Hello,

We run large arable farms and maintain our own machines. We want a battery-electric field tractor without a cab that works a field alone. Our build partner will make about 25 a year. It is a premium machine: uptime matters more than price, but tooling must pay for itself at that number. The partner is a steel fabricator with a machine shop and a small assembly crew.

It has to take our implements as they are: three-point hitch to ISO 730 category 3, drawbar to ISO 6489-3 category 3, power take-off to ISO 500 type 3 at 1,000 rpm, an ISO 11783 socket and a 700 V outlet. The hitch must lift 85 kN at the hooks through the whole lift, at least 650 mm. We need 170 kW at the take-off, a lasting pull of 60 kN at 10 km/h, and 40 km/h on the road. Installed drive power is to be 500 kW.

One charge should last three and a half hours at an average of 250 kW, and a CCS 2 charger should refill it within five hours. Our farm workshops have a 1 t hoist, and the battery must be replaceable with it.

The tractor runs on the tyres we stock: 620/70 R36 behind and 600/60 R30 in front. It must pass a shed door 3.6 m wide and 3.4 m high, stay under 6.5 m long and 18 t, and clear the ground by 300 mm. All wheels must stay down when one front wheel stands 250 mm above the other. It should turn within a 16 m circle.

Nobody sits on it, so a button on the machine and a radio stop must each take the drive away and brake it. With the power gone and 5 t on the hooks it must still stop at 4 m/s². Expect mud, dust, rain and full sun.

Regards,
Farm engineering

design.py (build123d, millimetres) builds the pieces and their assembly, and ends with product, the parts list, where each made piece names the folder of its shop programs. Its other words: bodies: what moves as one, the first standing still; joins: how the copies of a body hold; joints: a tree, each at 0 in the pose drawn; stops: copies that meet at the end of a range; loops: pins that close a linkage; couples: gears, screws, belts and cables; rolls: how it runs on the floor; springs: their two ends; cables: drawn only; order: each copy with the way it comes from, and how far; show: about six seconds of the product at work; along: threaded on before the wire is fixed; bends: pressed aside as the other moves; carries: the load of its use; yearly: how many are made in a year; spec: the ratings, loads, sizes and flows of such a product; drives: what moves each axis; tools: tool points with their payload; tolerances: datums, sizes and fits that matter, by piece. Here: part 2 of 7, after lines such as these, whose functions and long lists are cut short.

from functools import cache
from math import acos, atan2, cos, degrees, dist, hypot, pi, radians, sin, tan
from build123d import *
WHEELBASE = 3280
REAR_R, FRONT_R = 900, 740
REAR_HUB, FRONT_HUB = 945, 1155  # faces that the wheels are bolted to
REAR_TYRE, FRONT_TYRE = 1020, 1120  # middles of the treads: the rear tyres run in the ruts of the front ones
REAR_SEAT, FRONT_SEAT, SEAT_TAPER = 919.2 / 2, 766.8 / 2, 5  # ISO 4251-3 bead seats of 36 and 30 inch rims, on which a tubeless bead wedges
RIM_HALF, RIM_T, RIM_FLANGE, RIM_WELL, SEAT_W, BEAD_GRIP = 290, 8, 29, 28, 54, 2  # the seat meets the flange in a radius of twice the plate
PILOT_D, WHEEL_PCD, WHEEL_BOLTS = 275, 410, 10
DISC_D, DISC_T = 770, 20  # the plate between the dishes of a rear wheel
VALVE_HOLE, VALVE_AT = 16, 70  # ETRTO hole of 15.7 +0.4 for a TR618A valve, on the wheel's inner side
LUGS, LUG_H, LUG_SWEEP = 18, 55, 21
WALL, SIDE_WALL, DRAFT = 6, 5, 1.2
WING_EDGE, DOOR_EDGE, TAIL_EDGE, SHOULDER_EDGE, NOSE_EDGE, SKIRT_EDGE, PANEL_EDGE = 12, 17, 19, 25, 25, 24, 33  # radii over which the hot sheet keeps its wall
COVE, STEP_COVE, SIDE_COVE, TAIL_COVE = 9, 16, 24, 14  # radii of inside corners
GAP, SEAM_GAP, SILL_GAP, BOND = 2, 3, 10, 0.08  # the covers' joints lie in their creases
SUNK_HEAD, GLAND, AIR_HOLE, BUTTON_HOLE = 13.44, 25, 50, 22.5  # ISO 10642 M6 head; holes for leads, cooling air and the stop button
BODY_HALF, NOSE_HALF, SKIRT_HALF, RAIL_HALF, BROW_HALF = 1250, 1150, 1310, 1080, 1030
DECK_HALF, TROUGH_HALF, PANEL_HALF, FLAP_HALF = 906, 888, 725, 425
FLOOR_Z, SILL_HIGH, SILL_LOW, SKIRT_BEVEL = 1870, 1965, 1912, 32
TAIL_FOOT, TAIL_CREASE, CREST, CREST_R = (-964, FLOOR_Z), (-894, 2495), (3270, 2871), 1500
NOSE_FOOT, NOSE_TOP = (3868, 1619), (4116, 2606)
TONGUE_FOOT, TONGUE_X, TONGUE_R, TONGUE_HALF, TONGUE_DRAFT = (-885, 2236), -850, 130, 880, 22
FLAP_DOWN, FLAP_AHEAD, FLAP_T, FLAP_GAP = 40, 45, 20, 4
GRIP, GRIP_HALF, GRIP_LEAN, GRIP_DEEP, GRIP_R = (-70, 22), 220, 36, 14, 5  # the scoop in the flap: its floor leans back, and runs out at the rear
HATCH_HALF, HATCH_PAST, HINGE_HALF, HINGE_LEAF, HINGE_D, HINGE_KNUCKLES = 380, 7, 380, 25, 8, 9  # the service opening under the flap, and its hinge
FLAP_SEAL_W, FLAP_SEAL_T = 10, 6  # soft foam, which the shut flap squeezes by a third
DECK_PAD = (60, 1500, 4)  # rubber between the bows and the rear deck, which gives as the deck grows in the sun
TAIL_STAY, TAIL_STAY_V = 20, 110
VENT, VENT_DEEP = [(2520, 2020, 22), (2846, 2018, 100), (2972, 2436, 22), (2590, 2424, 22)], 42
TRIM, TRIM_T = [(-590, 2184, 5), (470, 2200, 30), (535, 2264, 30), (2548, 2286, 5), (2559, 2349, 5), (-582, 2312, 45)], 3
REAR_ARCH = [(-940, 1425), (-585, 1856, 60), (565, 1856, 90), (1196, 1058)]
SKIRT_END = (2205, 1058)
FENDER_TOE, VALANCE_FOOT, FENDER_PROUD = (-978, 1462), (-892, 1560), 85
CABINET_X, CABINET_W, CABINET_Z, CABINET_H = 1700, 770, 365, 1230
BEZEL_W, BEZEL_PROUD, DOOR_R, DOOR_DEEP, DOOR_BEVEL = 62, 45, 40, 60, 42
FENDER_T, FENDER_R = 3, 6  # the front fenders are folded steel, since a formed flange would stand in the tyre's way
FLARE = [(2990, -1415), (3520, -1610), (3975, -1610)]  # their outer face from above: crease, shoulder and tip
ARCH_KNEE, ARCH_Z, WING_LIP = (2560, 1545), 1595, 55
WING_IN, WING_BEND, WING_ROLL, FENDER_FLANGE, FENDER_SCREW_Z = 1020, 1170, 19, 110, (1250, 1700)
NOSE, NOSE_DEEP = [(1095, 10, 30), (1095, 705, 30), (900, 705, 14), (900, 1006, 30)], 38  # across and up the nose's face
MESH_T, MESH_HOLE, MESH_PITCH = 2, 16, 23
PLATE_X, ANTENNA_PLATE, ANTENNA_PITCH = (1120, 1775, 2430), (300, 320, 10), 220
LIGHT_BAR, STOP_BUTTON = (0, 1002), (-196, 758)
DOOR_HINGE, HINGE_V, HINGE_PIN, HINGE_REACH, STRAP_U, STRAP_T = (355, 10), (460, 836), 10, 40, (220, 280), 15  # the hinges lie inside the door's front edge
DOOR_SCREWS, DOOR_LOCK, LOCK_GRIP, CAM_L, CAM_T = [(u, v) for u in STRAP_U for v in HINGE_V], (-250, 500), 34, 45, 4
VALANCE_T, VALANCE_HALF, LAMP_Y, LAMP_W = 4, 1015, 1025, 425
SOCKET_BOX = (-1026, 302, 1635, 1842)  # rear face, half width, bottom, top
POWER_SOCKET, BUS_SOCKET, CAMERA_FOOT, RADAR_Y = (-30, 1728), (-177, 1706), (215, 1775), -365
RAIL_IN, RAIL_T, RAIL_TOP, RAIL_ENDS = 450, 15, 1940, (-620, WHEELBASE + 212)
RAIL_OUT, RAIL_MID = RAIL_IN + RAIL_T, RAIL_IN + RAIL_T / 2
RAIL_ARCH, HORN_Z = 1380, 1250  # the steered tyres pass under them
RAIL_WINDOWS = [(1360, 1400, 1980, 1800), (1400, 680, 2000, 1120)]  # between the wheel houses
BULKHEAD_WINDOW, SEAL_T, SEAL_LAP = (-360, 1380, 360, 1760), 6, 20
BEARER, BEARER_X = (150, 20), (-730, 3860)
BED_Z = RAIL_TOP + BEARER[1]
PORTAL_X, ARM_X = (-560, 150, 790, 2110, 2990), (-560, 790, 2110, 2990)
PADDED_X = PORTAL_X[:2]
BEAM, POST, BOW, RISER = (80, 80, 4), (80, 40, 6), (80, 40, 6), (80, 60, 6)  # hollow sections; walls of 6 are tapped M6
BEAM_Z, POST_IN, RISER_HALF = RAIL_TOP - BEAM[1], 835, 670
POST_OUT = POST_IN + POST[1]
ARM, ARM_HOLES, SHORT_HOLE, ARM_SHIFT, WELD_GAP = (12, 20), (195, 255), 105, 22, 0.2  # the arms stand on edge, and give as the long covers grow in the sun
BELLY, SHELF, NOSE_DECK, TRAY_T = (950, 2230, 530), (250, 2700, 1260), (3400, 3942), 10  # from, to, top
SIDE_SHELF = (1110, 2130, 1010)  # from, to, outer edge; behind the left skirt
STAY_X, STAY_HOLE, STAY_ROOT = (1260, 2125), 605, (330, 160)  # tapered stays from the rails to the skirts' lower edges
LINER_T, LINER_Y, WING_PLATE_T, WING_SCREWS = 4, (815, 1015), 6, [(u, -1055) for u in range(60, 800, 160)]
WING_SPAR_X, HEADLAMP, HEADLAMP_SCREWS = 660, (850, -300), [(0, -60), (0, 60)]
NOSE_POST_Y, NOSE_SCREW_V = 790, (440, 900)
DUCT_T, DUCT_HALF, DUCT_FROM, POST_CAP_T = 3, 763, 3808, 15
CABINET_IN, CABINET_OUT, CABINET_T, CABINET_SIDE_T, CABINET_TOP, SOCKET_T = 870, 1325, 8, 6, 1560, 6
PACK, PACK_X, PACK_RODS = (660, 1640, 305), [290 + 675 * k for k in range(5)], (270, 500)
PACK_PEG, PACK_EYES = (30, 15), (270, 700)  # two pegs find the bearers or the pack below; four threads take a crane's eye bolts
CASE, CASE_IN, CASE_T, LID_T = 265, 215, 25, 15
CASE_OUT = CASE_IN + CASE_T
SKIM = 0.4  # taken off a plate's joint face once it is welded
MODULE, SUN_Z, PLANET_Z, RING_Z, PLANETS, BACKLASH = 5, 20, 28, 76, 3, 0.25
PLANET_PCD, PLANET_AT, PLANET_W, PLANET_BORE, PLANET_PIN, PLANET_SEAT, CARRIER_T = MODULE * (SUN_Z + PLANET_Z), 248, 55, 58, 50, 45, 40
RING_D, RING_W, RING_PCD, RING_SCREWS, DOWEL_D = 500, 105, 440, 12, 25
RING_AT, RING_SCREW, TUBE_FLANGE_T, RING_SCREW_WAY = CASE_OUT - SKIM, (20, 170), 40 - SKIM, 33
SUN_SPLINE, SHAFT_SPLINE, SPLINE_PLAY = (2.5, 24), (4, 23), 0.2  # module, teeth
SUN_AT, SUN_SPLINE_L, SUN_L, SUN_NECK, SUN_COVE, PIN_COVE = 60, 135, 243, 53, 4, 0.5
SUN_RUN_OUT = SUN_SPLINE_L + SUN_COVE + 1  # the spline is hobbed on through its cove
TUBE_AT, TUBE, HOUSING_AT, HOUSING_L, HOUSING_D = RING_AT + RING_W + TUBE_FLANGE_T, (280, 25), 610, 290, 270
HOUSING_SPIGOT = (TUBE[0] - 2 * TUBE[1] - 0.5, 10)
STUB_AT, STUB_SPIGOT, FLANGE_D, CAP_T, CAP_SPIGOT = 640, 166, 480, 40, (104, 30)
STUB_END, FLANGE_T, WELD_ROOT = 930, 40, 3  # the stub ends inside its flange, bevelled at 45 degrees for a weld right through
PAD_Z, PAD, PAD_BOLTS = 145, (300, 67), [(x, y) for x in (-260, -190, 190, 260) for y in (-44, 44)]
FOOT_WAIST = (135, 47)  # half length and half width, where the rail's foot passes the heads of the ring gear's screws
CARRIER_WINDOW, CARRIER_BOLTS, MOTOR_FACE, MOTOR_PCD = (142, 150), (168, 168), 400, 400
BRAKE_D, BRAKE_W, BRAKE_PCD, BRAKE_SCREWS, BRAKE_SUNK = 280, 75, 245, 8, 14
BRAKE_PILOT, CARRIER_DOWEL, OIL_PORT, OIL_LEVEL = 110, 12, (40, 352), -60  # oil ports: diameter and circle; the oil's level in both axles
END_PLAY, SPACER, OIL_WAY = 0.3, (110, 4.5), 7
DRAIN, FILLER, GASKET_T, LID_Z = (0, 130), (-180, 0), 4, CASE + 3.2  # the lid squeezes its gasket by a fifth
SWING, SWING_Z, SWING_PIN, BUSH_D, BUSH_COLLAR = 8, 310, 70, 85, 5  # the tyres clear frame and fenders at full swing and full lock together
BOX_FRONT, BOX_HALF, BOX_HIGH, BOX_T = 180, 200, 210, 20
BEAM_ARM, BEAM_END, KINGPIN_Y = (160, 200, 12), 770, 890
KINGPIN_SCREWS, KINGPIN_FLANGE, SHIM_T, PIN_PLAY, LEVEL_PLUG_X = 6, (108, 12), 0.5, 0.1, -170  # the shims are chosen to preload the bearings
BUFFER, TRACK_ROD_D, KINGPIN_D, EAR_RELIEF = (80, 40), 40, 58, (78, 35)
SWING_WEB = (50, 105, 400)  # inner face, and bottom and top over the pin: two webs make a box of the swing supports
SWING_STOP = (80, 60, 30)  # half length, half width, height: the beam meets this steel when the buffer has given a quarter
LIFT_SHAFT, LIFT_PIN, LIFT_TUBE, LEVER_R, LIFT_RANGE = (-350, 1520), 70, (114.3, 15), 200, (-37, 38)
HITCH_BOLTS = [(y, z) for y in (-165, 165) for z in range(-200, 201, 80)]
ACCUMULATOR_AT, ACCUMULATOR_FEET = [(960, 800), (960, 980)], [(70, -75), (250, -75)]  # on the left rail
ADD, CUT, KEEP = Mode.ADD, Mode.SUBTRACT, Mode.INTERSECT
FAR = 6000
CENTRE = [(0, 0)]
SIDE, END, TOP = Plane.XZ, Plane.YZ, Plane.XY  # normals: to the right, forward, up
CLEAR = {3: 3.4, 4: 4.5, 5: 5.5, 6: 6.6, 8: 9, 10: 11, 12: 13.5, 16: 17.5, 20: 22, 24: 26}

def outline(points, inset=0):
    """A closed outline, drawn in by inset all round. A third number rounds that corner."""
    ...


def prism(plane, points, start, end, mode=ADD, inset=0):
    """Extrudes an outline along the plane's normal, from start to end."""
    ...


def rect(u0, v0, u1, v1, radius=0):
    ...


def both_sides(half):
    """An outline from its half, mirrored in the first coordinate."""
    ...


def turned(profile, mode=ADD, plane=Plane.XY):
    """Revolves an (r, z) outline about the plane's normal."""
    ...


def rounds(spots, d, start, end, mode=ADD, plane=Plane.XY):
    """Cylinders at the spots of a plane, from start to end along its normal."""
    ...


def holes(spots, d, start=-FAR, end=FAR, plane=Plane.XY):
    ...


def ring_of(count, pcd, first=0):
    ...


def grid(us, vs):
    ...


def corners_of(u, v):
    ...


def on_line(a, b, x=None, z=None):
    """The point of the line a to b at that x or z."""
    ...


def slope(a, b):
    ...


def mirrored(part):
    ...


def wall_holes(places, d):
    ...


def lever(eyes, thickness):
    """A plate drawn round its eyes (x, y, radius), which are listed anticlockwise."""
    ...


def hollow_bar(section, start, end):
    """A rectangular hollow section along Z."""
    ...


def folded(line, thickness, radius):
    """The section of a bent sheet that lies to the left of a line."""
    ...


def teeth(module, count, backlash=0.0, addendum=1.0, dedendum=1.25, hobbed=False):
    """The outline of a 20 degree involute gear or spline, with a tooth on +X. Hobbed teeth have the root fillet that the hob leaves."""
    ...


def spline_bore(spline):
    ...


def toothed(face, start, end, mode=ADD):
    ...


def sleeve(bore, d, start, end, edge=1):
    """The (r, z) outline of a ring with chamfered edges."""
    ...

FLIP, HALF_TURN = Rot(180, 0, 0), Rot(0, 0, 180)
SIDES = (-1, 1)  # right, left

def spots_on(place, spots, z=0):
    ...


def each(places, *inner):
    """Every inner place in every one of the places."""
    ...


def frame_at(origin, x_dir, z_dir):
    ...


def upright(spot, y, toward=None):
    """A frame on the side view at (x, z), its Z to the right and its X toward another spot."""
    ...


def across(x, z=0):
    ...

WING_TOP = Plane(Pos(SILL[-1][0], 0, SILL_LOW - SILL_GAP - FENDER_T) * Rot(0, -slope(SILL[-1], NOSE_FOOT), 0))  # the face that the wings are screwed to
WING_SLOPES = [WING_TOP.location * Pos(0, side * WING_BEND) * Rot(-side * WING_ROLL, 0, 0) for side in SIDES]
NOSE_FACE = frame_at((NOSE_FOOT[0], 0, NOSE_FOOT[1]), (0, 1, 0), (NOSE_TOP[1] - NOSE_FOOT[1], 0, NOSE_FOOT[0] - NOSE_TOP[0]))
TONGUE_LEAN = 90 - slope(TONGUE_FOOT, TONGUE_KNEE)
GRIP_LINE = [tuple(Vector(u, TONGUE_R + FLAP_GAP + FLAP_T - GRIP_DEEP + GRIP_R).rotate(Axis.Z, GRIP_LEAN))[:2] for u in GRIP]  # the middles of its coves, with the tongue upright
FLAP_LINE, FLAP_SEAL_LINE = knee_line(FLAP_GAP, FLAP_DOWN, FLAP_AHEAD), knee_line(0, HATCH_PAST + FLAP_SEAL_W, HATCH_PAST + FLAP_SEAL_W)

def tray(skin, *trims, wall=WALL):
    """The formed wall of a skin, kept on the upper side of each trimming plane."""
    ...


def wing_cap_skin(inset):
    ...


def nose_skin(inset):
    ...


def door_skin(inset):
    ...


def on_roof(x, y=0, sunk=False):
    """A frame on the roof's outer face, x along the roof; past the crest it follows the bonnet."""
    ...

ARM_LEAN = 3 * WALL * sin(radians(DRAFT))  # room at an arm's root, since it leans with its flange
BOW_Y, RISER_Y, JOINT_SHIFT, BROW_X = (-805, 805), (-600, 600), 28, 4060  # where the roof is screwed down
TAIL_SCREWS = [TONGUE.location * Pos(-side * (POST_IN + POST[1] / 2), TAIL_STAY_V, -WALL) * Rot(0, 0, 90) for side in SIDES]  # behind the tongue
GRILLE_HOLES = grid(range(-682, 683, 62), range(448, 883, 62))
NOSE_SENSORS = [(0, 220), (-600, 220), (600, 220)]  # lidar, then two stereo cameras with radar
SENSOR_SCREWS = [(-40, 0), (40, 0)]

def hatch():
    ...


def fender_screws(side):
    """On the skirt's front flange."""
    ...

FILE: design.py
def bent_sheet(plane, line, legs):
    """A fender's sheet, which lies to the left of a line on the plane. Each leg has its own outline, as points in space; a bend is as long as both of its legs."""
    spots = [plane.from_local_coords(spot) for spot in line]
    ways = [(b - a).normalized() for a, b in zip(spots, spots[1:])]
    turns = [atan2(a.cross(b).dot(plane.z_dir), a.dot(b)) for a, b in zip(ways, ways[1:])]
    radii = [FENDER_R + FENDER_T if turn > 0 else -FENDER_R for turn in turns]
    setbacks = [0, *(radius * tan(turn / 2) for radius, turn in zip(radii, turns)), 0]
    frames, ends = [], []
    for k, (way, points) in enumerate(zip(ways, legs)):
        frame = Plane(spots[k] + way * setbacks[k], x_dir=way, z_dir=plane.z_dir.cross(way))
        length = (spots[k + 1] - spots[k]).length - setbacks[k] - setbacks[k + 1]
        flat = outline([tuple(frame.to_local_coords(Vector(point)))[:2] for point in points]) & outline(rect(0, -FAR, length, FAR))
        extrude(frame * flat, FENDER_T, dir=frame.z_dir)
        frames.append(frame)
        ends.append([[corner.Y for corner in flat.vertices() if abs(corner.X - at) < 0.001] for at in (0, length)])
    for frame, (_, before), (after, _), radius, turn in zip(frames[1:], ends, ends[1:], radii, turns):
        low, high = max(min(before), min(after)), min(max(before), max(after))
        revolve(frame.location * END.location * outline(rect(low, 0, high, FENDER_T)), Axis(frame.from_local_coords((0, 0, radius)), plane.z_dir * -turn), degrees(abs(turn)))


def under_wing(x, y, drop=0):
    """The point of the right wing's underside above (x, y), or that much lower."""
    return Plane(WING_SLOPES[0]).intersect(Axis((x, y, 0), (0, 0, 1))) - Vector(0, 0, drop)


CHEEK_LINE = [*((SKIRT_END[0] + (BODY_HALF - y) * tan(radians(DRAFT)), -y) for y in (SKIRT_HALF - FENDER_FLANGE, SKIRT_HALF)), *FLARE]
PEAK, WING_TIP = under_wing(*FLARE[0]), under_wing(*FLARE[2])
LEDGE = Plane(PEAK, x_dir=(0, 0, 1), z_dir=Vector(*CHEEK_LINE[1]) - Vector(*FLARE[0]))  # the ledge's section: X is up, Y inward
LEDGE_LINE = [(WING_TOP.origin.Z - PEAK.Z, 300), (WING_TOP.origin.Z - PEAK.Z, SKIRT_BEVEL), (0, 0)]
HIP = Plane(WING_SLOPES[0]).intersect(Axis(LEDGE.from_local_coords(LEDGE_LINE[1]), LEDGE.z_dir))  # where ledge, bevel and wing meet
WING_SECTION = Plane(WING_TOP.location * END.location)
WING_LINE = [tuple(WING_SECTION.to_local_coords(WING_SLOPES[0].position + Plane(WING_SLOPES[0]).y_dir * -600))[:2], (-WING_BEND, 0), (-WING_IN, 0)]
WING_L, WING_W, _ = Plane(WING_SLOPES[0]).to_local_coords(WING_TIP)


def make_right_fender():
    """The outer face of the front arch. It flares out round the steered tyre, and runs on as the wing's lip."""
    inner, rear, crease, shoulder, tip = CHEEK_LINE
    foot = SKIRT_END[1] + SKIRT_EDGE
    with BuildPart() as part:
        bent_sheet(TOP, CHEEK_LINE, [
            [(*inner, foot), (*rear, foot), (*rear, PEAK.Z), (*inner, PEAK.Z)],
            [(*rear, foot), (*on_line(rear, crease, x=rear[0] + 30), foot), (*on_line(rear, crease, x=ARCH_KNEE[0]), ARCH_KNEE[1]), (*on_line(rear, crease, x=crease[0] - 10), ARCH_Z),
             (*crease, ARCH_Z), PEAK, (*rear, PEAK.Z)],
            [(*crease, ARCH_Z), (*on_line(crease, shoulder, x=WHEELBASE + 100), ARCH_Z), under_wing(*shoulder, WING_LIP), under_wing(*shoulder), PEAK],
            [under_wing(*shoulder, WING_LIP), under_wing(*tip, WING_LIP), WING_TIP, under_wing(*shoulder)]])
        wall_holes(each(fender_screws(-1), FLIP), CLEAR[6])
    return part.part


def make_left_fender():
    return mirrored(make_right_fender())


def make_right_fender_ledge():
    """Carries the skirt's bevelled top on to the wing."""
    back = LEDGE.z_dir * (dist(CHEEK_LINE[1], FLARE[0]) - GAP)
    heel, hip = LEDGE.from_local_coords(LEDGE_LINE[1]) + back, HIP + LEDGE.z_dir * GAP  # the two bends meet with a gap for the weld
    with BuildPart() as part:
        bent_sheet(LEDGE, LEDGE_LINE, [[(heel.X, -WING_BEND, heel.Z), heel, hip, WING_SLOPES[0].position], [heel, PEAK + back, PEAK, hip]])
    return part.part


def make_left_fender_ledge():
    return mirrored(make_right_fender_ledge())


def make_right_wing():
    flange = [WING_TOP.from_local_coords(spot) for spot in rect(0, -WING_BEND, WING_L, -WING_IN)]
    lamp = WING_SLOPES[0] * Pos(*HEADLAMP, FENDER_T)
    with BuildPart() as part:
        bent_sheet(WING_SECTION, WING_LINE, [[flange[0], HIP, PEAK, under_wing(*FLARE[1]), WING_TIP, flange[1]], flange])
        wall_holes([*spots_on(WING_TOP.location, WING_SCREWS, FENDER_T), *spots_on(lamp, HEADLAMP_SCREWS)], CLEAR[6])
        wall_holes([lamp], GLAND)
    return part.part


def make_wing_lip():
    """Closes the wing's front edge."""
    with BuildPart() as part:
        prism(TOP, rect(0, 10 - WING_LIP, -WING_W - 2 * FENDER_R, 0), -FENDER_T / 2, FENDER_T / 2)
    return part.part


def make_left_wing():
    return mirrored(make_right_wing())


def make_right_wing_cap():
    with BuildPart() as part:
        tray(wing_cap_skin, TOP)
    return part.part


def make_left_wing_cap():
    return mirrored(make_right_wing_cap())


def make_nose_panel():
    with BuildPart() as part:
        tray(nose_skin, TOP.offset(-NOSE_DEEP))
        holes(GRILLE_HOLES, AIR_HOLE)
        holes(NOSE_SENSORS, GLAND)
        holes([*grid((-NOSE_POST_Y, NOSE_POST_Y), NOSE_SCREW_V), *((u + du, v) for u, v in NOSE_SENSORS for du, _ in SENSOR_SCREWS)], CLEAR[6])
    return part.part


def make_cabinet_door():
    with BuildPart() as part:
        tray(door_skin, TOP)
        holes([*DOOR_SCREWS, *((u, LIGHT_BAR[1]) for u, _ in SENSOR_SCREWS)], CLEAR[6])
        holes([STOP_BUTTON, LIGHT_BAR, DOOR_LOCK], BUTTON_HOLE)
    return part.part


def make_tail_flap():
    """Covers the service opening in the rounded edge of the deck, about the axis of that edge."""
    with BuildPart() as part:
        prism(SIDE, folded(FLAP_LINE, FLAP_T, TONGUE_R + FLAP_GAP), -FLAP_HALF, FLAP_HALF)
        scoop = prism(Plane(Rot(0, TONGUE_LEAN, 0) * SIDE.location), [*GRIP_LINE, *((x, 2 * TONGUE_R) for x, _ in GRIP_LINE[::-1])], -GRIP_HALF, GRIP_HALF, Mode.PRIVATE, -GRIP_R).solid()
        add(scoop.fillet(GRIP_R, scoop.edges()), mode=CUT)
    return part.part


def make_flap_seal():
    with BuildPart() as part:
        prism(SIDE, folded(FLAP_SEAL_LINE, FLAP_SEAL_T, TONGUE_R), -HATCH_HALF - FLAP_SEAL_W, HATCH_HALF + FLAP_SEAL_W)
        hatch()
    return part.part


def make_deck_pad():
    width, length, thick = DECK_PAD
    with BuildPart() as part:
        prism(TOP, rect(-width / 2, -length / 2, width / 2, length / 2, 5), 0, thick)
    return part.part


def make_trim_strip():
    with BuildPart() as part:
        prism(TOP, TRIM, 0, TRIM_T)
    return part.part


MESH_ROWS = [VENT[0][1] + 42 + MESH_PITCH * k for k in range(15)]
VENT_BAR_Z = MESH_ROWS[7]


def make_vent_mesh():
    """Two fields of square holes in a plain border."""
    spots = [(on_line(VENT[0], VENT[3], z=z)[0] + 34 + MESH_PITCH * k, z) for z in MESH_ROWS if z != VENT_BAR_Z for k in range(14)]
    with BuildPart() as part:
        with BuildSketch():
            add(outline(VENT, STEP_COVE - 3))
            with Locations(*(spot for spot in spots if spot[0] < on_line(VENT[1], VENT[2], z=spot[1])[0] - 60)):
                Rectangle(MESH_HOLE, MESH_HOLE, mode=CUT)
        extrude(amount=MESH_T)
    return part.part


def make_vent_bar():
    """The rib between the two fields."""
    (rear, _), (front, _) = on_line(VENT[0], VENT[3], z=VENT_BAR_Z), on_line(VENT[1], VENT[2], z=VENT_BAR_Z)
    with BuildPart() as part:
        prism(TOP, rect(rear + STEP_COVE, VENT_BAR_Z - 8, front - STEP_COVE, VENT_BAR_Z + 8, 4), 0, 2 * WALL)
    return part.part


def make_antenna_plate():
    length, width, thick = ANTENNA_PLATE
    with BuildPart() as part:
        prism(TOP, rect(-length / 2, -width / 2, length / 2, width / 2, 25), 0, thick)
        holes(ring_of(2, ANTENNA_PITCH), CLEAR[12])
    return part.part


# Wheels: each rim is two spun dishes, welded air-tight in the well and round the pilot, at the rear with a plate between them. Their axis is Z, pointing outward.
# The front tyres run at 2 bar, the rear ones at 4: one of these bears 7.5 t at 40 km/h and 11.2 t at 10 km/h, the speed that the controller keeps to with over 2 t on the hooks.


def tyre(radius, seat):
    """R-1W tyre with two staggered rows of curved lugs; it rolls forward when it turns clockwise about Z."""
    base, lip = radius - LUG_H, seat + RIM_FLANGE
    bead, seat, bulge = RIM_HALF - RIM_T, seat - BEAD_GRIP, (lip + base) / 2 - 20
    toe, heel = ((seat - inward * tan(radians(SEAT_TAPER)), bead - inward) for inward in (45, 22))
    # Each lug: place across the tread, share of the sweep, fall of the tip, fall of the root, width at the tip and at the root
    rows = [(-18, 0, 0, 70, 72, 110), (90, 0.45, 3, 78, 58, 98), (195, 0.8, 11, 100, 44, 92), (286, 1, 25, 165, 40, 118)]
    with BuildPart() as lug:
        for across, share, tip, root, narrow, wide in rows:
            with BuildSketch(Plane(Rot(0, 0, LUG_SWEEP * (share - 1)) * Pos(0, 0, across))):
                Polygon((radius - root, -wide / 2), (radius - tip - 0.9, -narrow / 2), (radius - tip - 0.9, narrow / 2), (radius - root, wide / 2), align=None)
        loft()
    with BuildPart() as other:
        mirror(lug.part, Plane.XY)
    with BuildPart() as part:
        with BuildSketch(Plane.XZ):
            with BuildLine():
                Polyline(toe, heel, (seat + 22, bead), (lip, bead))
                Spline((lip, bead), (bulge, 312), (base - 70, 280))
                Spline((base - 70, 280), (base - 26, 225), (base - 1, 105))
                # The inside of the carcass is drawn with straight runs
                Polyline((base - 1, 105), (base - 1, 0), (base - 24, 0), (base - 42, 200), (base - 82, 262), (bulge, 292), toe)
            make_face()
            mirror(about=Plane.XZ)
        revolve(axis=Axis.Z)
        with PolarLocations(0, LUGS, -1.5):
            add(lug.part)
        with PolarLocations(0, LUGS, 180 / LUGS - 1.5):
            add(other.part)
    return part.part


def make_rear_tyre():
    return tyre(REAR_R, REAR_SEAT)


def make_front_tyre():
    return tyre(FRONT_R, FRONT_SEAT)


def dish_line(seat, depth, knuckle, out):
    """(r, z, radius) of a rim dish from the disc to the flange: its face on the mandrel (out 0) or toward the tyre (out RIM_T)."""
    under, taper, ramp = RIM_T - out, radians(SEAT_TAPER), radians(45)
    well, toe, toe_at = seat - RIM_WELL, seat - SEAT_W * tan(taper), depth - RIM_T - SEAT_W

    def corner(r, z, before, after, radius):
        """Under a corner of the tyre's face, between two runs that slope so much to the axis."""
        mitre, mean = under / cos((after - before) / 2), (before + after) / 2
        return r - mitre * cos(mean), z + mitre * sin(mean), radius

    return [(PILOT_D / 2 + 0.5, under), (well - under, under, knuckle + out), corner(well, toe_at - (toe - well) / tan(ramp), 0, ramp, 3 * RIM_T - out),
            corner(toe, toe_at, ramp, taper, 2 * RIM_T + out), corner(seat, depth - RIM_T, taper, pi / 2, 3 * RIM_T - out), (seat + RIM_FLANGE, depth - out)]


DISHES = {  # bead seat, depth, radius between disc and well
    "rear outer": (REAR_SEAT, REAR_TYRE + RIM_HALF - REAR_HUB - RIM_T - DISC_T, 90),
    "rear inner": (REAR_SEAT, REAR_HUB + RIM_T - REAR_TYRE + RIM_HALF, 40),
    "front outer": (FRONT_SEAT, FRONT_TYRE + RIM_HALF - FRONT_HUB - RIM_T, 25),
    "front inner": (FRONT_SEAT, FRONT_HUB + RIM_T - FRONT_TYRE + RIM_HALF, 25),
}


def valve_place(seat):
    """On the floor of an inner dish's well; Z points to the wheel's axis."""
    return frame_at((seat - RIM_WELL, 0, VALVE_AT), (0, 0, 1), (-1, 0, 0))


def dish(which):
    with BuildPart() as part:
        turned([*dish_line(*DISHES[which], 0), *dish_line(*DISHES[which], RIM_T)[::-1]])
        holes(ring_of(WHEEL_BOLTS, WHEEL_PCD, 90), CLEAR[24])
        if "inner" in which:
            holes(CENTRE, VALVE_HOLE, -1, RIM_T + 1, Plane(valve_place(DISHES[which][0])))
    return part.part


def make_wheel_disc():
    with BuildPart() as part:
        rounds(CENTRE, DISC_D, 0, DISC_T)
        holes(CENTRE, PILOT_D + 0.4)
        holes(ring_of(WHEEL_BOLTS, WHEEL_PCD, 90), CLEAR[24])
    return part.part


def make_rear_outer_dish():
    return dish("rear outer")


def make_rear_inner_dish():
    return dish("rear inner")


def make_front_outer_dish():
    return dish("front outer")


def make_front_inner_dish():
    return dish("front inner")


# Frame

TRAYS = {
    "belly": Pos(0, 0, BELLY[2]),
    "shelf": Pos(0, 0, SHELF[2]),
    "side": Pos(0, 0, SHELF[2]),
    "nose": Pos(0, 0, BED_Z + TRAY_T),
    "cabinet": upright((CABINET_X, 0), -CABINET_IN - CABINET_T),
}
UNITS = {  # boxed units on the trays: tray, places, size, number of plugs
    "Inverter": ("shelf", [(520, -220), (520, 220), (2420, 220)], (420, 330, 130), 6),
    "Distribution box": ("shelf", [(1350, 0)], (760, 640, 220), 27),
    "Converter": ("shelf", [(2420, -220)], (360, 260, 100), 2),
    "Charger": ("belly", [(1950, 220)], (420, 320, 140), 6),
    "Buffer battery": ("belly", [(1950, -220)], (350, 260, 230), 2),
    "Oil tank": ("belly", [(1300, 200)], (560, 400, 380), 2),
    "Valve block": ("belly", [(1180, -230)], (320, 240, 160), 14),
    "Oil filter": ("belly", [(1530, -330)], (150, 130, 280), 2),
    "Oil cooler": ("belly", [(1530, -130)], (220, 200, 160), 4),
    "Radiator": ("nose", [(3720, -390), (3720, 390)], (110, 740, 560), 3),
    "Header tank": ("nose", [(3500, 0)], (120, 200, 480), 2),
    "Chiller": ("side", [(1360, 760)], (420, 420, 340), 6),
    "Heater": ("side", [(1950, 590)], (260, 180, 120), 4),
    "Coolant pump": ("side", [(2000, 770), (2000, 930), (1735, 930)], (190, 140, 140), 3),
    "Master controller": ("cabinet", [(-180, 1400)], (240, 200, 60), 24),
    "Navigation computer": ("cabinet", [(150, 1400)], (240, 240, 80), 18),
    "Control panel": ("cabinet", [(30, 1080)], (370, 260, 200), 2),
    "Charge inlet": ("cabinet", [(140, 540)], (240, 260, 200), 4),
    "Bus converter": ("shelf", [(850, -300)], (100, 220, 80), 2),
}
FOOT, FOOT_T, HOOD_H, HOOD_MOUTH, HOOD_GASKET = 30, 8, 40, -61, (2, 1.6)  # the gasket as cut and as squeezed
BOARD, BOARD_AT, BOARD_HOLES, BOARD_LIFT, HOOD_SCREWS = (120, 80, 1.6), (-190, 600), (55, 35), 10, [(-82, 0), (82, 0)]
BOARD_PLUGS, LEAD_Z, CORD_GRIP, GRIP_SCREWS = [-44, -28, -7, 11, 24, 39], BOARD_LIFT + BOARD[2] + 3, (140, 18, HOOD_H), grid((-60, 60), [HOOD_MOUTH - 9])
CABINET_PORT, CABINET_SLOT = (-240, 720, 240, 900, 50), (-320, 60, 270, 300, 50)  # cable ways in the back and the ceiling
EARTH_STUDS = {"shelf": (1800, 390), "cabinet": (-60, 440)}


def unit_feet(name):
    length, width, _ = UNITS[name][2]
    return corners_of((length + FOOT) / 2, width / 2 - 25)


def tray_holes(tray_name):
    feet = [(x + u, y + v) for name, (on, places, *_) in UNITS.items() if on == tray_name for x, y in places for u, v in unit_feet(name)]
    return feet + [spot for on, spot in EARTH_STUDS.items() if on == tray_name]


SUPPORT_X = (WHEELBASE - CASE - BUSH_COLLAR - 1 - CASE_T, WHEELBASE + BOX_FRONT + BUSH_COLLAR + 1)
PIVOT_Z = FRONT_R + SWING_Z
FOOT_Z = REAR_R + PAD_Z + CASE_T
STOP_Z = PIVOT_Z + (RAIL_MID + SWING_STOP[1]) * tan(radians(SWING)) - (SWING_Z - BEAM_ARM[1] / 2) / cos(radians(SWING))
KEEPER_SCREWS = [(-70, 0), (70, 0)]
PIN_SCREWS = [(0, -18), (0, 18)]


HORN_ROOT = (WHEELBASE + SWING_STOP[0], STOP_Z + SWING_STOP[2] + LID_T)


def make_frame_rail():
    rear, seat, (joint, stop) = RAIL_ENDS[0], FOOT_Z + CASE_T, HORN_ROOT
    edge = [(rear, RAIL_TOP), (rear, 1440, 60), (-PAD[0], seat), (PAD[0], seat), (420, seat, 80), (850, 480, 80), (2260, 480, 80), (WHEELBASE - 480, RAIL_ARCH, 200),
            (WHEELBASE - 220, RAIL_ARCH, 60), (WHEELBASE - SWING_STOP[0], stop), HORN_ROOT, (joint, RAIL_TOP)]
    with BuildPart() as part:
        prism(TOP, edge, 0, RAIL_T)
        for window in RAIL_WINDOWS:
            prism(TOP, rect(*window, 80), 0, RAIL_T, CUT)
        for x in PORTAL_X:
            prism(TOP, rect(x - BEAM[0] / 2 - WELD_GAP, BEAM_Z, x + BEAM[0] / 2 + WELD_GAP, FAR), 0, RAIL_T, CUT)
        holes([LIFT_SHAFT], LIFT_PIN + 2)
        holes([RAM_HEAD], 64)  # way in for the pin of a lift cylinder
        holes([(x + u, z + v) for x, z in ACCUMULATOR_AT for u, v in ACCUMULATOR_FEET], 12)
    return part.part


def make_rail_horn():
    """The rail's front end. It is butt-welded on, since the plate is 4 m long."""
    with BuildPart() as part:
        prism(TOP, [HORN_ROOT, (RAIL_ENDS[1], HORN_Z, 80), (RAIL_ENDS[1], RAIL_TOP), (HORN_ROOT[0], RAIL_TOP)], 0, RAIL_T)
    return part.part


def make_lift_doubler():
    with BuildPart() as part:
        rounds(CENTRE, 260, 0, CASE_T)
        holes(CENTRE, LIFT_PIN + PIN_PLAY)
        holes(KEEPER_SCREWS, 12)
    return part.part


def make_bearer():
    with BuildPart() as part:
        prism(END, rect(-BEARER[0] / 2, 0, BEARER[0] / 2, BEARER[1]), *BEARER_X)
        holes([(x + end * PACK_RODS[0], 0) for x in PACK_X for end in (-1, 1)], 16)
        holes(grid(PACK_X, [0]), PACK_PEG[0] + 1)
    return part.part


def axle_seat(hole):
    with BuildPart() as part:
        prism(TOP, rect(-PAD[0], -PAD[1], *PAD, 10), 0, CASE_T)
        holes(PAD_BOLTS, hole)
    return part.part


def make_rail_foot():
    length, width = FOOT_WAIST
    with BuildPart() as part:
        add(axle_seat(CLEAR[20]))
        for side in SIDES:
            prism(TOP, rect(-length, side * width, length, side * 2 * width, 10), 0, CASE_T, CUT)
    return part.part


def make_swing_support():
    with BuildPart() as part:
        prism(TOP, both_sides([(70, -75, 40), (330, 30, 80), (RAIL_IN, RAIL_ARCH - PIVOT_Z), (RAIL_IN, 620), (400, 620, 30), (330, 420, 60)]), 0, CASE_T)
        holes(CENTRE, SWING_PIN + PIN_PLAY)
        holes(KEEPER_SCREWS, 12)
        holes([(-220, 230), (220, 230)], 160)
    return part.part


def make_swing_web():
    """Joins the swing supports above the axle, so that both take its pull and its braking."""
    _, low, high = SWING_WEB
    with BuildPart() as part:
        prism(TOP, rect(CASE_T, low, SUPPORT_X[1] - SUPPORT_X[0], high), 0, BOX_T)
    return part.part


def make_bulkhead():
    """Stands on the rails' feet under the second cross beam, and takes the battery's side load down to the axle."""
    foot, toe = FOOT_Z + CASE_T, RAIL_MID - PAD[1] + 5
    with BuildPart() as part:
        prism(TOP, both_sides([(toe - 150, SHELF[2], 80), (toe, foot + 15), (toe, foot), (RAIL_IN - 12, foot), (RAIL_IN, foot + 12), (RAIL_IN, BEAM_Z)]), 0, RAIL_T)
        prism(TOP, rect(*BULKHEAD_WINDOW, 80), 0, RAIL_T, CUT)
    return part.part


def make_buffer_pad():
    length, width, _ = SWING_STOP
    with BuildPart() as part:
        prism(TOP, rect(-length - 8, -width - 8, length + 8, width + 8, 10), 0, LID_T)
        holes(CENTRE, 12)
    return part.part


def make_swing_stop():
    length, width, high = SWING_STOP
    with BuildPart() as part:
        prism(TOP, rect(-length, -width, length, width, 10), -high, 0)
        holes(CENTRE, BUFFER[0] + 15)
    return part.part


def tray_plate(name, start, end, half):
    with BuildPart() as part:
        prism(TOP, rect(start, -half, end, half), -TRAY_T, 0)
        holes(tray_holes(name), 8)
    return part.part


def make_belly_plate():
    return tray_plate("belly", *BELLY[:2], RAIL_IN)


def make_inverter_shelf():
    with BuildPart() as part:
        add(tray_plate("shelf", *SHELF[:2], RAIL_IN))
        prism(TOP, rect(1850, -340, 2120, 340, 60), -TRAY_T, 0, CUT)  # cable way
    return part.part

def make_side_shelf():
    start, end, outer = SIDE_SHELF
    with BuildPart() as part:
        prism(TOP, [(start, RAIL_OUT), (end, RAIL_OUT), (end, outer, 20), (start, outer, 20)], -TRAY_T, 0)
        holes(tray_holes("side"), 8)
    return part.part


def make_nose_deck():
    with BuildPart() as part:
        add(tray_plate("nose", *NOSE_DECK, POST_IN - 5))
        prism(TOP, rect(NOSE_DECK[1] - 20, -DUCT_HALF, FAR, DUCT_HALF, 10), -TRAY_T, 0, CUT)
    return part.part


DUCT_TOP = BED_Z + TRAY_T + UNITS["Radiator"][2][2]
DUCT_LINE = both_sides([(-DUCT_HALF, BED_Z + TRAY_T), (-DUCT_HALF, DUCT_TOP)])


def make_air_duct():
    """With the nose deck as its floor, it leads the grille's air into the radiators and keeps their exhaust out."""
    mouth = [(on_line(NOSE_FOOT, NOSE_TOP, z=z)[0] - NOSE_DEEP, z) for z in (BED_Z, DUCT_TOP - 20)]
    with BuildPart() as part:
        prism(END, folded(DUCT_LINE, DUCT_T, 2 * DUCT_T), DUCT_FROM, mouth[1][0])
        prism(SIDE, [*mouth, (FAR, BED_Z)], -FAR, FAR, CUT)
    return part.part


def make_cross_beam():
    with BuildPart() as part:
        hollow_bar(BEAM, -POST_IN, POST_IN)
    return part.part


def bow_place(x):
    pad = DECK_PAD[2] if x in PADDED_X else 0
    return on_roof(x, 0, True) * Pos(0, 0, -WALL - pad - BOW[1] / 2)


def post_top(k):
    return Plane(Pos(-PORTAL_X[k], 0, -BEAM_Z) * bow_place(PORTAL_X[k]) * Pos(0, 0, -BOW[1] / 2 - POST_CAP_T))


def post(k):
    """Stands on its origin; its top is cut to the roof's slope."""
    with BuildPart() as part:
        hollow_bar(POST, 0, 1200)
        split(bisect_by=post_top(k), keep=Keep.BOTTOM)
    return part.part


def make_first_post():
    return post(0)


def make_second_post():
    return post(1)


def make_third_post():
    return post(2)


def make_fourth_post():
    return post(3)


def make_fifth_post():
    return post(4)


def roof_bar(section, half, screws=()):
    with BuildPart() as part:
        hollow_bar(section, -half, half)
        for y in screws:
            holes(grid((-JOINT_SHIFT, JOINT_SHIFT), [y]), 6, -section[1], 0, SIDE)
    return part.part


BOW_FEET = grid([0], (side * (POST_IN + POST[1] / 2) for side in SIDES))


def make_post_cap():
    with BuildPart() as part:
        prism(TOP, rect(-POST[0] / 2, -POST[1] / 2, POST[0] / 2, POST[1] / 2, 1.5 * POST[2]), -POST_CAP_T, 0)
        holes(CENTRE, 12)
    return part.part


def make_roof_bow():
    """It is screwed onto the posts once the packs have been lowered between them."""
    with BuildPart() as part:
        add(roof_bar(BOW, POST_OUT, BOW_Y))
        holes(BOW_FEET, CLEAR[12], 0, FAR, SIDE)
        holes(BOW_FEET, 20, -FAR, 0, SIDE)  # way for the screw's head
    return part.part


def make_bow_riser():
    return roof_bar(RISER, RISER_HALF)


def make_brow_bar():
    return roof_bar(BOW, NOSE_POST_Y + POST[1] / 2, RISER_Y)


def flat_arm(screws):
    with BuildPart() as part:
        prism(END, rect(-ARM[0] / 2, -ARM[1], ARM[0] / 2, 0), WELD_GAP, screws[-1] + ARM[0] + WELD_GAP)
        holes(grid(screws, [0]), 6)
    return part.part


def make_panel_arm():
    return flat_arm(ARM_HOLES)


def make_shoulder_arm():
    return flat_arm([SHORT_HOLE])


TAIL_STAY_ROOT = Plane(TAIL_SCREWS[0].inverse() * across(PORTAL_X[0] - POST[0] / 2) * FLIP)


def make_tail_stay():
    """Runs from the first post to the back of the tail panel's recess."""
    with BuildPart() as part:
        prism(TOP, rect(-TAIL_STAY / 2, -TAIL_STAY / 2, TAIL_STAY / 2, TAIL_STAY / 2), -400, -WALL)
        split(bisect_by=TAIL_STAY_ROOT, keep=Keep.TOP)
        holes(CENTRE, 6, -WALL - 20)
    return part.part


def stay_root(z):
    """A stay leans with the skirt's flange; its end is cut to lie flat on the rail."""
    return (SIDE_WALL - z) * tan(radians(DRAFT)) - ARM_LEAN


def make_skirt_stay():
    tip, (taper, high) = STAY_HOLE + ARM[0], STAY_ROOT
    with BuildPart() as part:
        prism(TOP, [(stay_root(0), 0), (stay_root(-high), -high), (taper, -2 * ARM[1], 200), (tip - 60, -ARM[1]), (tip, -ARM[1]), (tip, 0)], -ARM[0] / 2, ARM[0] / 2)
        holes([(STAY_HOLE, 0)], 6, plane=SIDE)
    return part.part


NOSE_POST = NOSE_FACE * frame_at((0, 0, -WALL - BOND - POST[0] / 2), (0, 0, 1), (0, 1, 0))
NOSE_POST_ENDS = [Plane(NOSE_POST.inverse() * end) for end in (TRAYS["nose"], on_roof(BROW_X) * Pos(0, 0, -WALL - BOW[1]) * FLIP)]


def make_nose_post():
    """Leans behind the nose panel, between the nose deck and the brow bar."""
    with BuildPart() as part:
        hollow_bar(POST, 0, 1200)
        for end in NOSE_POST_ENDS:
            split(bisect_by=end, keep=Keep.TOP)
        holes(grid([0], NOSE_SCREW_V), 6, 0, FAR, END)
    return part.part


def make_wing_plate():
    """The floor of the nose; both wings are screwed to it."""
    rail, outer = round((RAIL_ENDS[1] - WING_TOP.origin.X) / WING_TOP.x_dir.X) + 2 * WING_PLATE_T, WING_BEND - FENDER_R
    with BuildPart() as part:
        prism(TOP, [(u, v, *r) for v, u, *r in both_sides([(RAIL_OUT, rail), (RAIL_OUT, 10), (outer, 10, 10), (outer, round(WING_L) - 10, 10)])], -WING_PLATE_T, 0)
        holes([(u, side * v) for u, v in WING_SCREWS for side in SIDES], 6)
    return part.part


def make_wing_spar():
    with BuildPart() as part:
        hollow_bar(RISER, 20 - WING_IN, WING_IN - 20)
    return part.part


LINER_LINE = [on_line(*REAR_ARCH[:2], z=1495), *((x, BEAM_Z - LINER_T) for x, *_ in REAR_ARCH[1:3]), REAR_ARCH[3]]
INNER_LINER_LINE = [(PORTAL_X[0], BEAM_Z - LINER_T), *LINER_LINE[2:]]
FRONT_LINER_LINE = [(STAY_X[1] + 45, SKIRT_END[1]), (2700, BEAM_Z - LINER_T), (3190, BEAM_Z - LINER_T)]


def liner(line, width):
    with BuildPart() as part:
        prism(SIDE, folded(line, LINER_T, 2 * LINER_T), 0, width)
    return part.part


def make_arch_liner():
    return liner(LINER_LINE, LINER_Y[1] - LINER_Y[0])


def make_inner_liner():
    """Closes the rear wheel house between the arch liner and the rail."""
    return liner(INNER_LINER_LINE, LINER_Y[0] - RAIL_OUT)


def make_front_liner():
    return liner(FRONT_LINER_LINE, LINER_Y[1] - RAIL_OUT)


CABINET_REAR, CABINET_FRONT, CABINET_DEEP = 12 - CABINET_W / 2, DOOR_HINGE[0] - HINGE_REACH, CABINET_OUT - CABINET_IN - CABINET_T - 1
CABINET_LINE = [(CABINET_Z + 20, CABINET_DEEP), (CABINET_Z + 20, -CABINET_T), (CABINET_TOP - 8, -CABINET_T), (CABINET_TOP - 8, CABINET_DEEP)]


def make_cabinet_side():
    low = CABINET_Z + 12
    with BuildPart() as part:
        prism(TOP, [(-RAIL_OUT, 490), (-CABINET_IN + 10, 440), (-CABINET_IN + 10, low), (-CABINET_OUT + 1, low), (-CABINET_OUT + 1, CABINET_TOP), (-RAIL_OUT, CABINET_TOP)], 0, CABINET_SIDE_T)
    return part.part


def make_cabinet_wrap():
    """Floor, back and ceiling of the cabinet, about the inside of its back."""
    with BuildPart() as part:
        prism(END, folded(CABINET_LINE, CABINET_T, 2 * CABINET_T), CABINET_REAR + CABINET_SIDE_T, CABINET_FRONT - CABINET_SIDE_T)
        holes(tray_holes("cabinet"), 8)
        prism(TOP, rect(*CABINET_PORT), -CABINET_T, 0, CUT)
        prism(SIDE, rect(*CABINET_SLOT), -FAR, 20 - CABINET_TOP, CUT)
        holes([(BOARD_AT[0] + u, BOARD_AT[1] + v) for u, v in corners_of(*BOARD_HOLES)], 3)
        holes([(BOARD_AT[0] + u, BOARD_AT[1] + v) for u, v in HOOD_SCREWS + GRIP_SCREWS], 6)
    return part.part


def make_cabinet_closer():
    """Shuts the slot behind the hinges, between the cabinet's front wall and the skirt."""
    with BuildPart() as part:
        prism(TOP, rect(CABINET_FRONT, CABINET_Z + 12, CABINET_W / 2, CABINET_TOP), 0, LINER_T)
    return part.part


def make_hinge_lug():
    """About the hinge's axis, as is the strap; Y points into the cabinet."""
    with BuildPart() as part:
        prism(TOP, [(-HINGE_REACH, 36), (-12, 12), (12, 12, 10), (12, -12, 10), (-12, -12, 8), (-HINGE_REACH, DOOR_HINGE[1] + 1)], 0, STRAP_T)
        holes(CENTRE, 8)
    return part.part


def make_door_strap():
    """Its heel meets the cabinet's side when the door stands square."""
    face, tip = DOOR_HINGE[1] + WALL - DOOR_DEEP, STRAP_U[0] - 20 - DOOR_HINGE[0]
    with BuildPart() as part:
        prism(TOP, [(tip, face), (-60, face), (12, -7, 8), (23, HINGE_REACH), (5, HINGE_REACH), (-12, 8), (-30, -4, 10), (tip, face + 26, 6)], 0, STRAP_T)
        holes(CENTRE, HINGE_PIN + 0.1)
        holes([(u - DOOR_HINGE[0], STRAP_T / 2) for u in STRAP_U], 6, -face - 18, -face, SIDE)
    return part.part


def make_door_keeper():
    """The door shuts on its end, and the lock's cam turns in behind its hook."""
    root, tip, face, hook = CABINET_REAR + CABINET_SIDE_T, DOOR_LOCK[0] - CAM_L, WALL - DOOR_DEEP, LOCK_GRIP - DOOR_DEEP
    with BuildPart() as part:
        prism(TOP, [(root, 50), (root, 1), (tip - 5, face), (tip + 15, face), (tip + 15, hook, 3), (tip - 7, hook), (tip - 7, 1, 10)], 0, STRAP_T)
    return part.part


VALANCE_LINE = [(FENDER_TOE[0] - 4, FENDER_TOE[1] + 4), (VALANCE_FOOT[0] - 4, VALANCE_FOOT[1] + 4), (TAIL_FOOT[0], BEAM_Z), (PORTAL_X[0], BEAM_Z)]
LAMP_SEAT = on_line(*VALANCE_LINE[:2], z=1510)
LAMP_SCREWS, LAMP_LEAD = [(0, -160), (0, -60), (0, 60), (0, 160)], 110  # each side uses the inner two
LAMPS = [Pos(LAMP_SEAT[0], side * LAMP_Y, LAMP_SEAT[1]) * Rot(0, -slope(*VALANCE_LINE[:2]), 0) for side in SIDES]
VALANCE_FACE = frame_at((VALANCE_LINE[1][0], 0, VALANCE_LINE[1][1]), (0, -1, 0), (VALANCE_LINE[1][1] - BEAM_Z, 0, TAIL_FOOT[0] - VALANCE_LINE[1][0]))
SOCKET_FACE = frame_at((SOCKET_BOX[0], 0, 0), (0, -1, 0), (-1, 0, 0))
RADAR = VALANCE_FACE * Pos(-RADAR_Y, 185)
FITTINGS = [SOCKET_FACE * Pos(-y, z) for y, z in (POWER_SOCKET, BUS_SOCKET, CAMERA_FOOT)]


def make_valance():
    """The dark tail plate with the hitch's opening and the lamps' seats, about the tractor's origin."""
    face, (toe, foot) = Plane(VALANCE_FACE), VALANCE_LINE[:2]
    lip = Plane(face.origin, x_dir=(0, 1, 0), z_dir=(toe[1] - foot[1], 0, foot[0] - toe[0]))
    with BuildPart() as part:
        prism(SIDE, folded(VALANCE_LINE[::-1], VALANCE_T, 2 * VALANCE_T), -VALANCE_HALF, VALANCE_HALF)
        prism(face, both_sides([(590, -200), (590, 20), (520, 70)]), -100, 200, CUT)
        prism(lip, both_sides([(590, 30), (660, 150)]), -10, 10, CUT)
        prism(TOP, rect(-900, -560, 0, 560, 20), BEAM_Z - 10, BEAM_Z, CUT)
        for side, lamp in zip(SIDES, LAMPS):
            prism(TOP, rect(-900, side * 800, 0, side * 1100, 20), BEAM_Z - 10, BEAM_Z, CUT)
            prism(face, rect(side * 500, 205, side * 620, 255, 20), -10, 10, CUT)
            holes([spot for spot in LAMP_SCREWS if spot[1] * side < 0], CLEAR[6], -10, 10, Plane(lamp))
            holes([(0, -side * LAMP_LEAD)], GLAND, -10, 10, Plane(lamp))
        holes(SENSOR_SCREWS, CLEAR[6], -10, 10, Plane(RADAR))
        holes(CENTRE, GLAND, -10, 10, Plane(RADAR))
        prism(face, rect(-275, 110, 250, 260, 30), -10, 10, CUT)  # cable way behind the socket box
    return part.part


def make_socket_plate():
    _, half, low, high = SOCKET_BOX
    with BuildPart() as part:
        prism(TOP, rect(-half, low, half, high), -SOCKET_T, 0)
        for y, z in (POWER_SOCKET, BUS_SOCKET, CAMERA_FOOT):
            holes([(-y, z)], 40)
            holes([(u - y, z) for u, _ in SENSOR_SCREWS], 6)
    return part.part


def make_socket_cheek():
    rear, _, low, high = SOCKET_BOX
    with BuildPart() as part:
        prism(TOP, [(rear + SOCKET_T, low), *(on_line(*VALANCE_LINE[1:3], z=z) for z in (low, high)), (rear + SOCKET_T, high)], 0, VALANCE_T)
    return part.part


def make_socket_lid():
    rear, half, _, high = SOCKET_BOX
    with BuildPart() as part:
        prism(TOP, rect(0, -half, on_line(*VALANCE_LINE[1:3], z=high + VALANCE_T)[0] - rear, half), 0, VALANCE_T)
    return part.part


# The flanges of both oil baths, and the screws that reach into them, are put together with anaerobic sealant; the final drives share the case's oil.

LID_SIDE_SCREWS, LID_END_SCREWS = (-210, -70, 70, 210), (-100, 100)
LID_SCREWS = [*grid(LID_SIDE_SCREWS, (-CASE_IN - CASE_T / 2, CASE_IN + CASE_T / 2)), *grid((CASE_T / 2 - CASE, CASE - CASE_T / 2), LID_END_SCREWS)]
CARRIER_DOWELS = ring_of(2, 2 * CARRIER_BOLTS[0])
DOWELS = [*ring_of(4, RING_PCD, 15), *ring_of(4, RING_PCD, -15)]  # they pass the hitch's moment on to the axle tubes
BRAKE_SPOTS, BRAKE_LINES = ring_of(BRAKE_SCREWS, BRAKE_PCD, 180 / BRAKE_SCREWS), [(0, side * (CASE_IN - BRAKE_W / 2)) for side in SIDES]
PLANET_SPOTS, OIL_WAYS = ring_of(PLANETS, PLANET_PCD), ring_of(PLANETS, 156, 60)
FLANGE_AT = REAR_HUB - FLANGE_T + SKIM
CARRIER_AT = PLANET_AT + PLANET_W + END_PLAY


def lid_threads(along):
    holes(grid(along, [CASE_T / 2]), 10, -CASE, 30 - CASE, SIDE)


def make_case_side():
    with BuildPart() as part:
        prism(TOP, rect(-CASE, -CASE, CASE, CASE), 0, CASE_T - SKIM)
        holes(CENTRE, BRAKE_PILOT)
        holes(ring_of(6, OIL_PORT[1], 90), OIL_PORT[0])  # past the brake: the lowest drains the ring gear, the upper ones vent it
        holes(ring_of(RING_SCREWS, RING_PCD), RING_SCREW[0])
        holes(DOWELS, DOWEL_D)
        holes(BRAKE_SPOTS, 12)
        lid_threads(LID_SIDE_SCREWS)
    return part.part


def carrier_mouth():
    prism(TOP, rect(-CARRIER_WINDOW[0], -CARRIER_WINDOW[1], *CARRIER_WINDOW, 30), 0, CASE_T, CUT)
    holes(corners_of(*CARRIER_BOLTS), 16)
    holes(CARRIER_DOWELS, CARRIER_DOWEL)


def make_case_front():
    with BuildPart() as part:
        prism(TOP, rect(-CASE_IN, -CASE, CASE_IN, CASE), 0, CASE_T)
        carrier_mouth()
        lid_threads(LID_END_SCREWS)
    return part.part


def make_case_back():
    with BuildPart() as part:
        prism(TOP, rect(-CASE_IN, -CASE, CASE_IN, CASE), 0, CASE_T)
        holes(HITCH_BOLTS, 24)
        lid_threads(LID_END_SCREWS)
    return part.part


def make_case_floor():
    with BuildPart() as part:
        prism(TOP, rect(CASE_T - CASE, -CASE_IN, CASE - CASE_T, CASE_IN), 0, LID_T)
        holes([DRAIN], 20)
    return part.part


def make_case_lid():
    with BuildPart() as part:
        prism(TOP, rect(-CASE, -CASE_OUT, CASE, CASE_OUT, 10), 0, LID_T)
        holes(LID_SCREWS, CLEAR[10])
        holes([FILLER], 20)
        holes(BRAKE_LINES, 16)
    return part.part


def make_lid_gasket():
    with BuildPart() as part:
        prism(TOP, rect(-CASE, -CASE_OUT, CASE, CASE_OUT, 10), 0, GASKET_T)
        prism(TOP, rect(CASE_T - CASE, -CASE_IN, CASE - CASE_T, CASE_IN), 0, GASKET_T, CUT)
        holes(LID_SCREWS, CLEAR[10])
    return part.part


def ring_teeth():
    return teeth(MODULE, RING_Z, -BACKLASH, 1.25, 0.9).rotate(Axis.Z, 180 / RING_Z)


def make_ring_gear():
    with BuildPart() as part:
        rounds(CENTRE, RING_D, 0, RING_W)
        toothed(ring_teeth(), 0, RING_W, CUT)
        holes(ring_of(RING_SCREWS, RING_PCD), CLEAR[RING_SCREW[0]])
        holes(DOWELS, DOWEL_D)
    return part.part


def tip_d(module, count):
    return module * (count + 2)


def sun_profile():
    spline, gear, neck, back = tip_d(*SUN_SPLINE) / 2, tip_d(MODULE, SUN_Z) / 2, SUN_NECK / 2, SUN_L - PLANET_W
    return [(0, 0), (spline - 1, 0), (spline, 1), (spline, SUN_SPLINE_L), (neck, SUN_SPLINE_L, SUN_COVE), (neck, back, SUN_COVE), (gear, back), (gear, SUN_L - 1), (gear - 1, SUN_L), (0, SUN_L)]


def make_sun_shaft():
    with BuildPart() as part:
        toothed(teeth(*SUN_SPLINE, hobbed=True), 0, SUN_RUN_OUT)
        rounds(CENTRE, SUN_NECK + 2 * SUN_COVE + END_PLAY, SUN_RUN_OUT, SUN_L)
        toothed(teeth(MODULE, SUN_Z, BACKLASH, hobbed=True), SUN_L - PLANET_W, SUN_L)
        turned(sun_profile(), KEEP)
    return part.part


def planet_profile():
    return sleeve(PLANET_BORE, tip_d(MODULE, PLANET_Z), 0, PLANET_W)


def make_planet_gear():
    with BuildPart() as part:
        toothed(teeth(MODULE, PLANET_Z, BACKLASH, hobbed=True), 0, PLANET_W)
        turned(planet_profile(), KEEP)
    return part.part


def planet_pin_profile():
    race, seat = PLANET_PIN / 2, (PLANET_SEAT + 0.09) / 2  # 0.09 tight in the carrier
    shoulder, end = PLANET_W + 2 * END_PLAY, PLANET_W + CARRIER_T
    return [(0, -6), (37, -6), (37, 0), (race, 0, PIN_COVE), (race, shoulder), (seat, shoulder, PIN_COVE), (seat, end - 1), (seat - 1, end), (0, end)]


def make_planet_pin():
    with BuildPart() as part:
        turned(planet_pin_profile())
    return part.part


def make_planet_carrier():
    with BuildPart() as part:
        lever([(*spot, 42) for spot in PLANET_SPOTS], CARRIER_T)
        holes(PLANET_SPOTS, PLANET_SEAT)
        chamfer(part.edges(Select.LAST).filter_by(GeomType.CIRCLE), 0.35)
        holes(OIL_WAYS, OIL_WAY)
        toothed(spline_bore(SHAFT_SPLINE), 0, CARRIER_T, CUT)
    return part.part


def make_half_shaft():
    with BuildPart() as part:
        toothed(teeth(*SHAFT_SPLINE, hobbed=True), 0, REAR_HUB - CAP_SPIGOT[1] - CARRIER_AT)
    return part.part


def make_carrier_spacer():
    with BuildPart() as part:
        rounds(CENTRE, SPACER[0], 0, STUB_AT - CARRIER_AT - CARRIER_T)
        holes(CENTRE, SPACER[0] - 2 * SPACER[1])
    return part.part


def make_tube_flange():
    with BuildPart() as part:
        rounds(CENTRE, RING_D, 0, TUBE_FLANGE_T)
        holes(CENTRE, TUBE[0] - 2 * TUBE[1])
        holes(ring_of(RING_SCREWS, RING_PCD), CLEAR[RING_SCREW[0]])
        holes(DOWELS, DOWEL_D)
    return part.part


def make_axle_tube():
    with BuildPart() as part:
        rounds(CENTRE, TUBE[0], 0, HOUSING_AT + HOUSING_SPIGOT[1] - TUBE_AT)
        holes(CENTRE, TUBE[0] - 2 * TUBE[1])
    return part.part
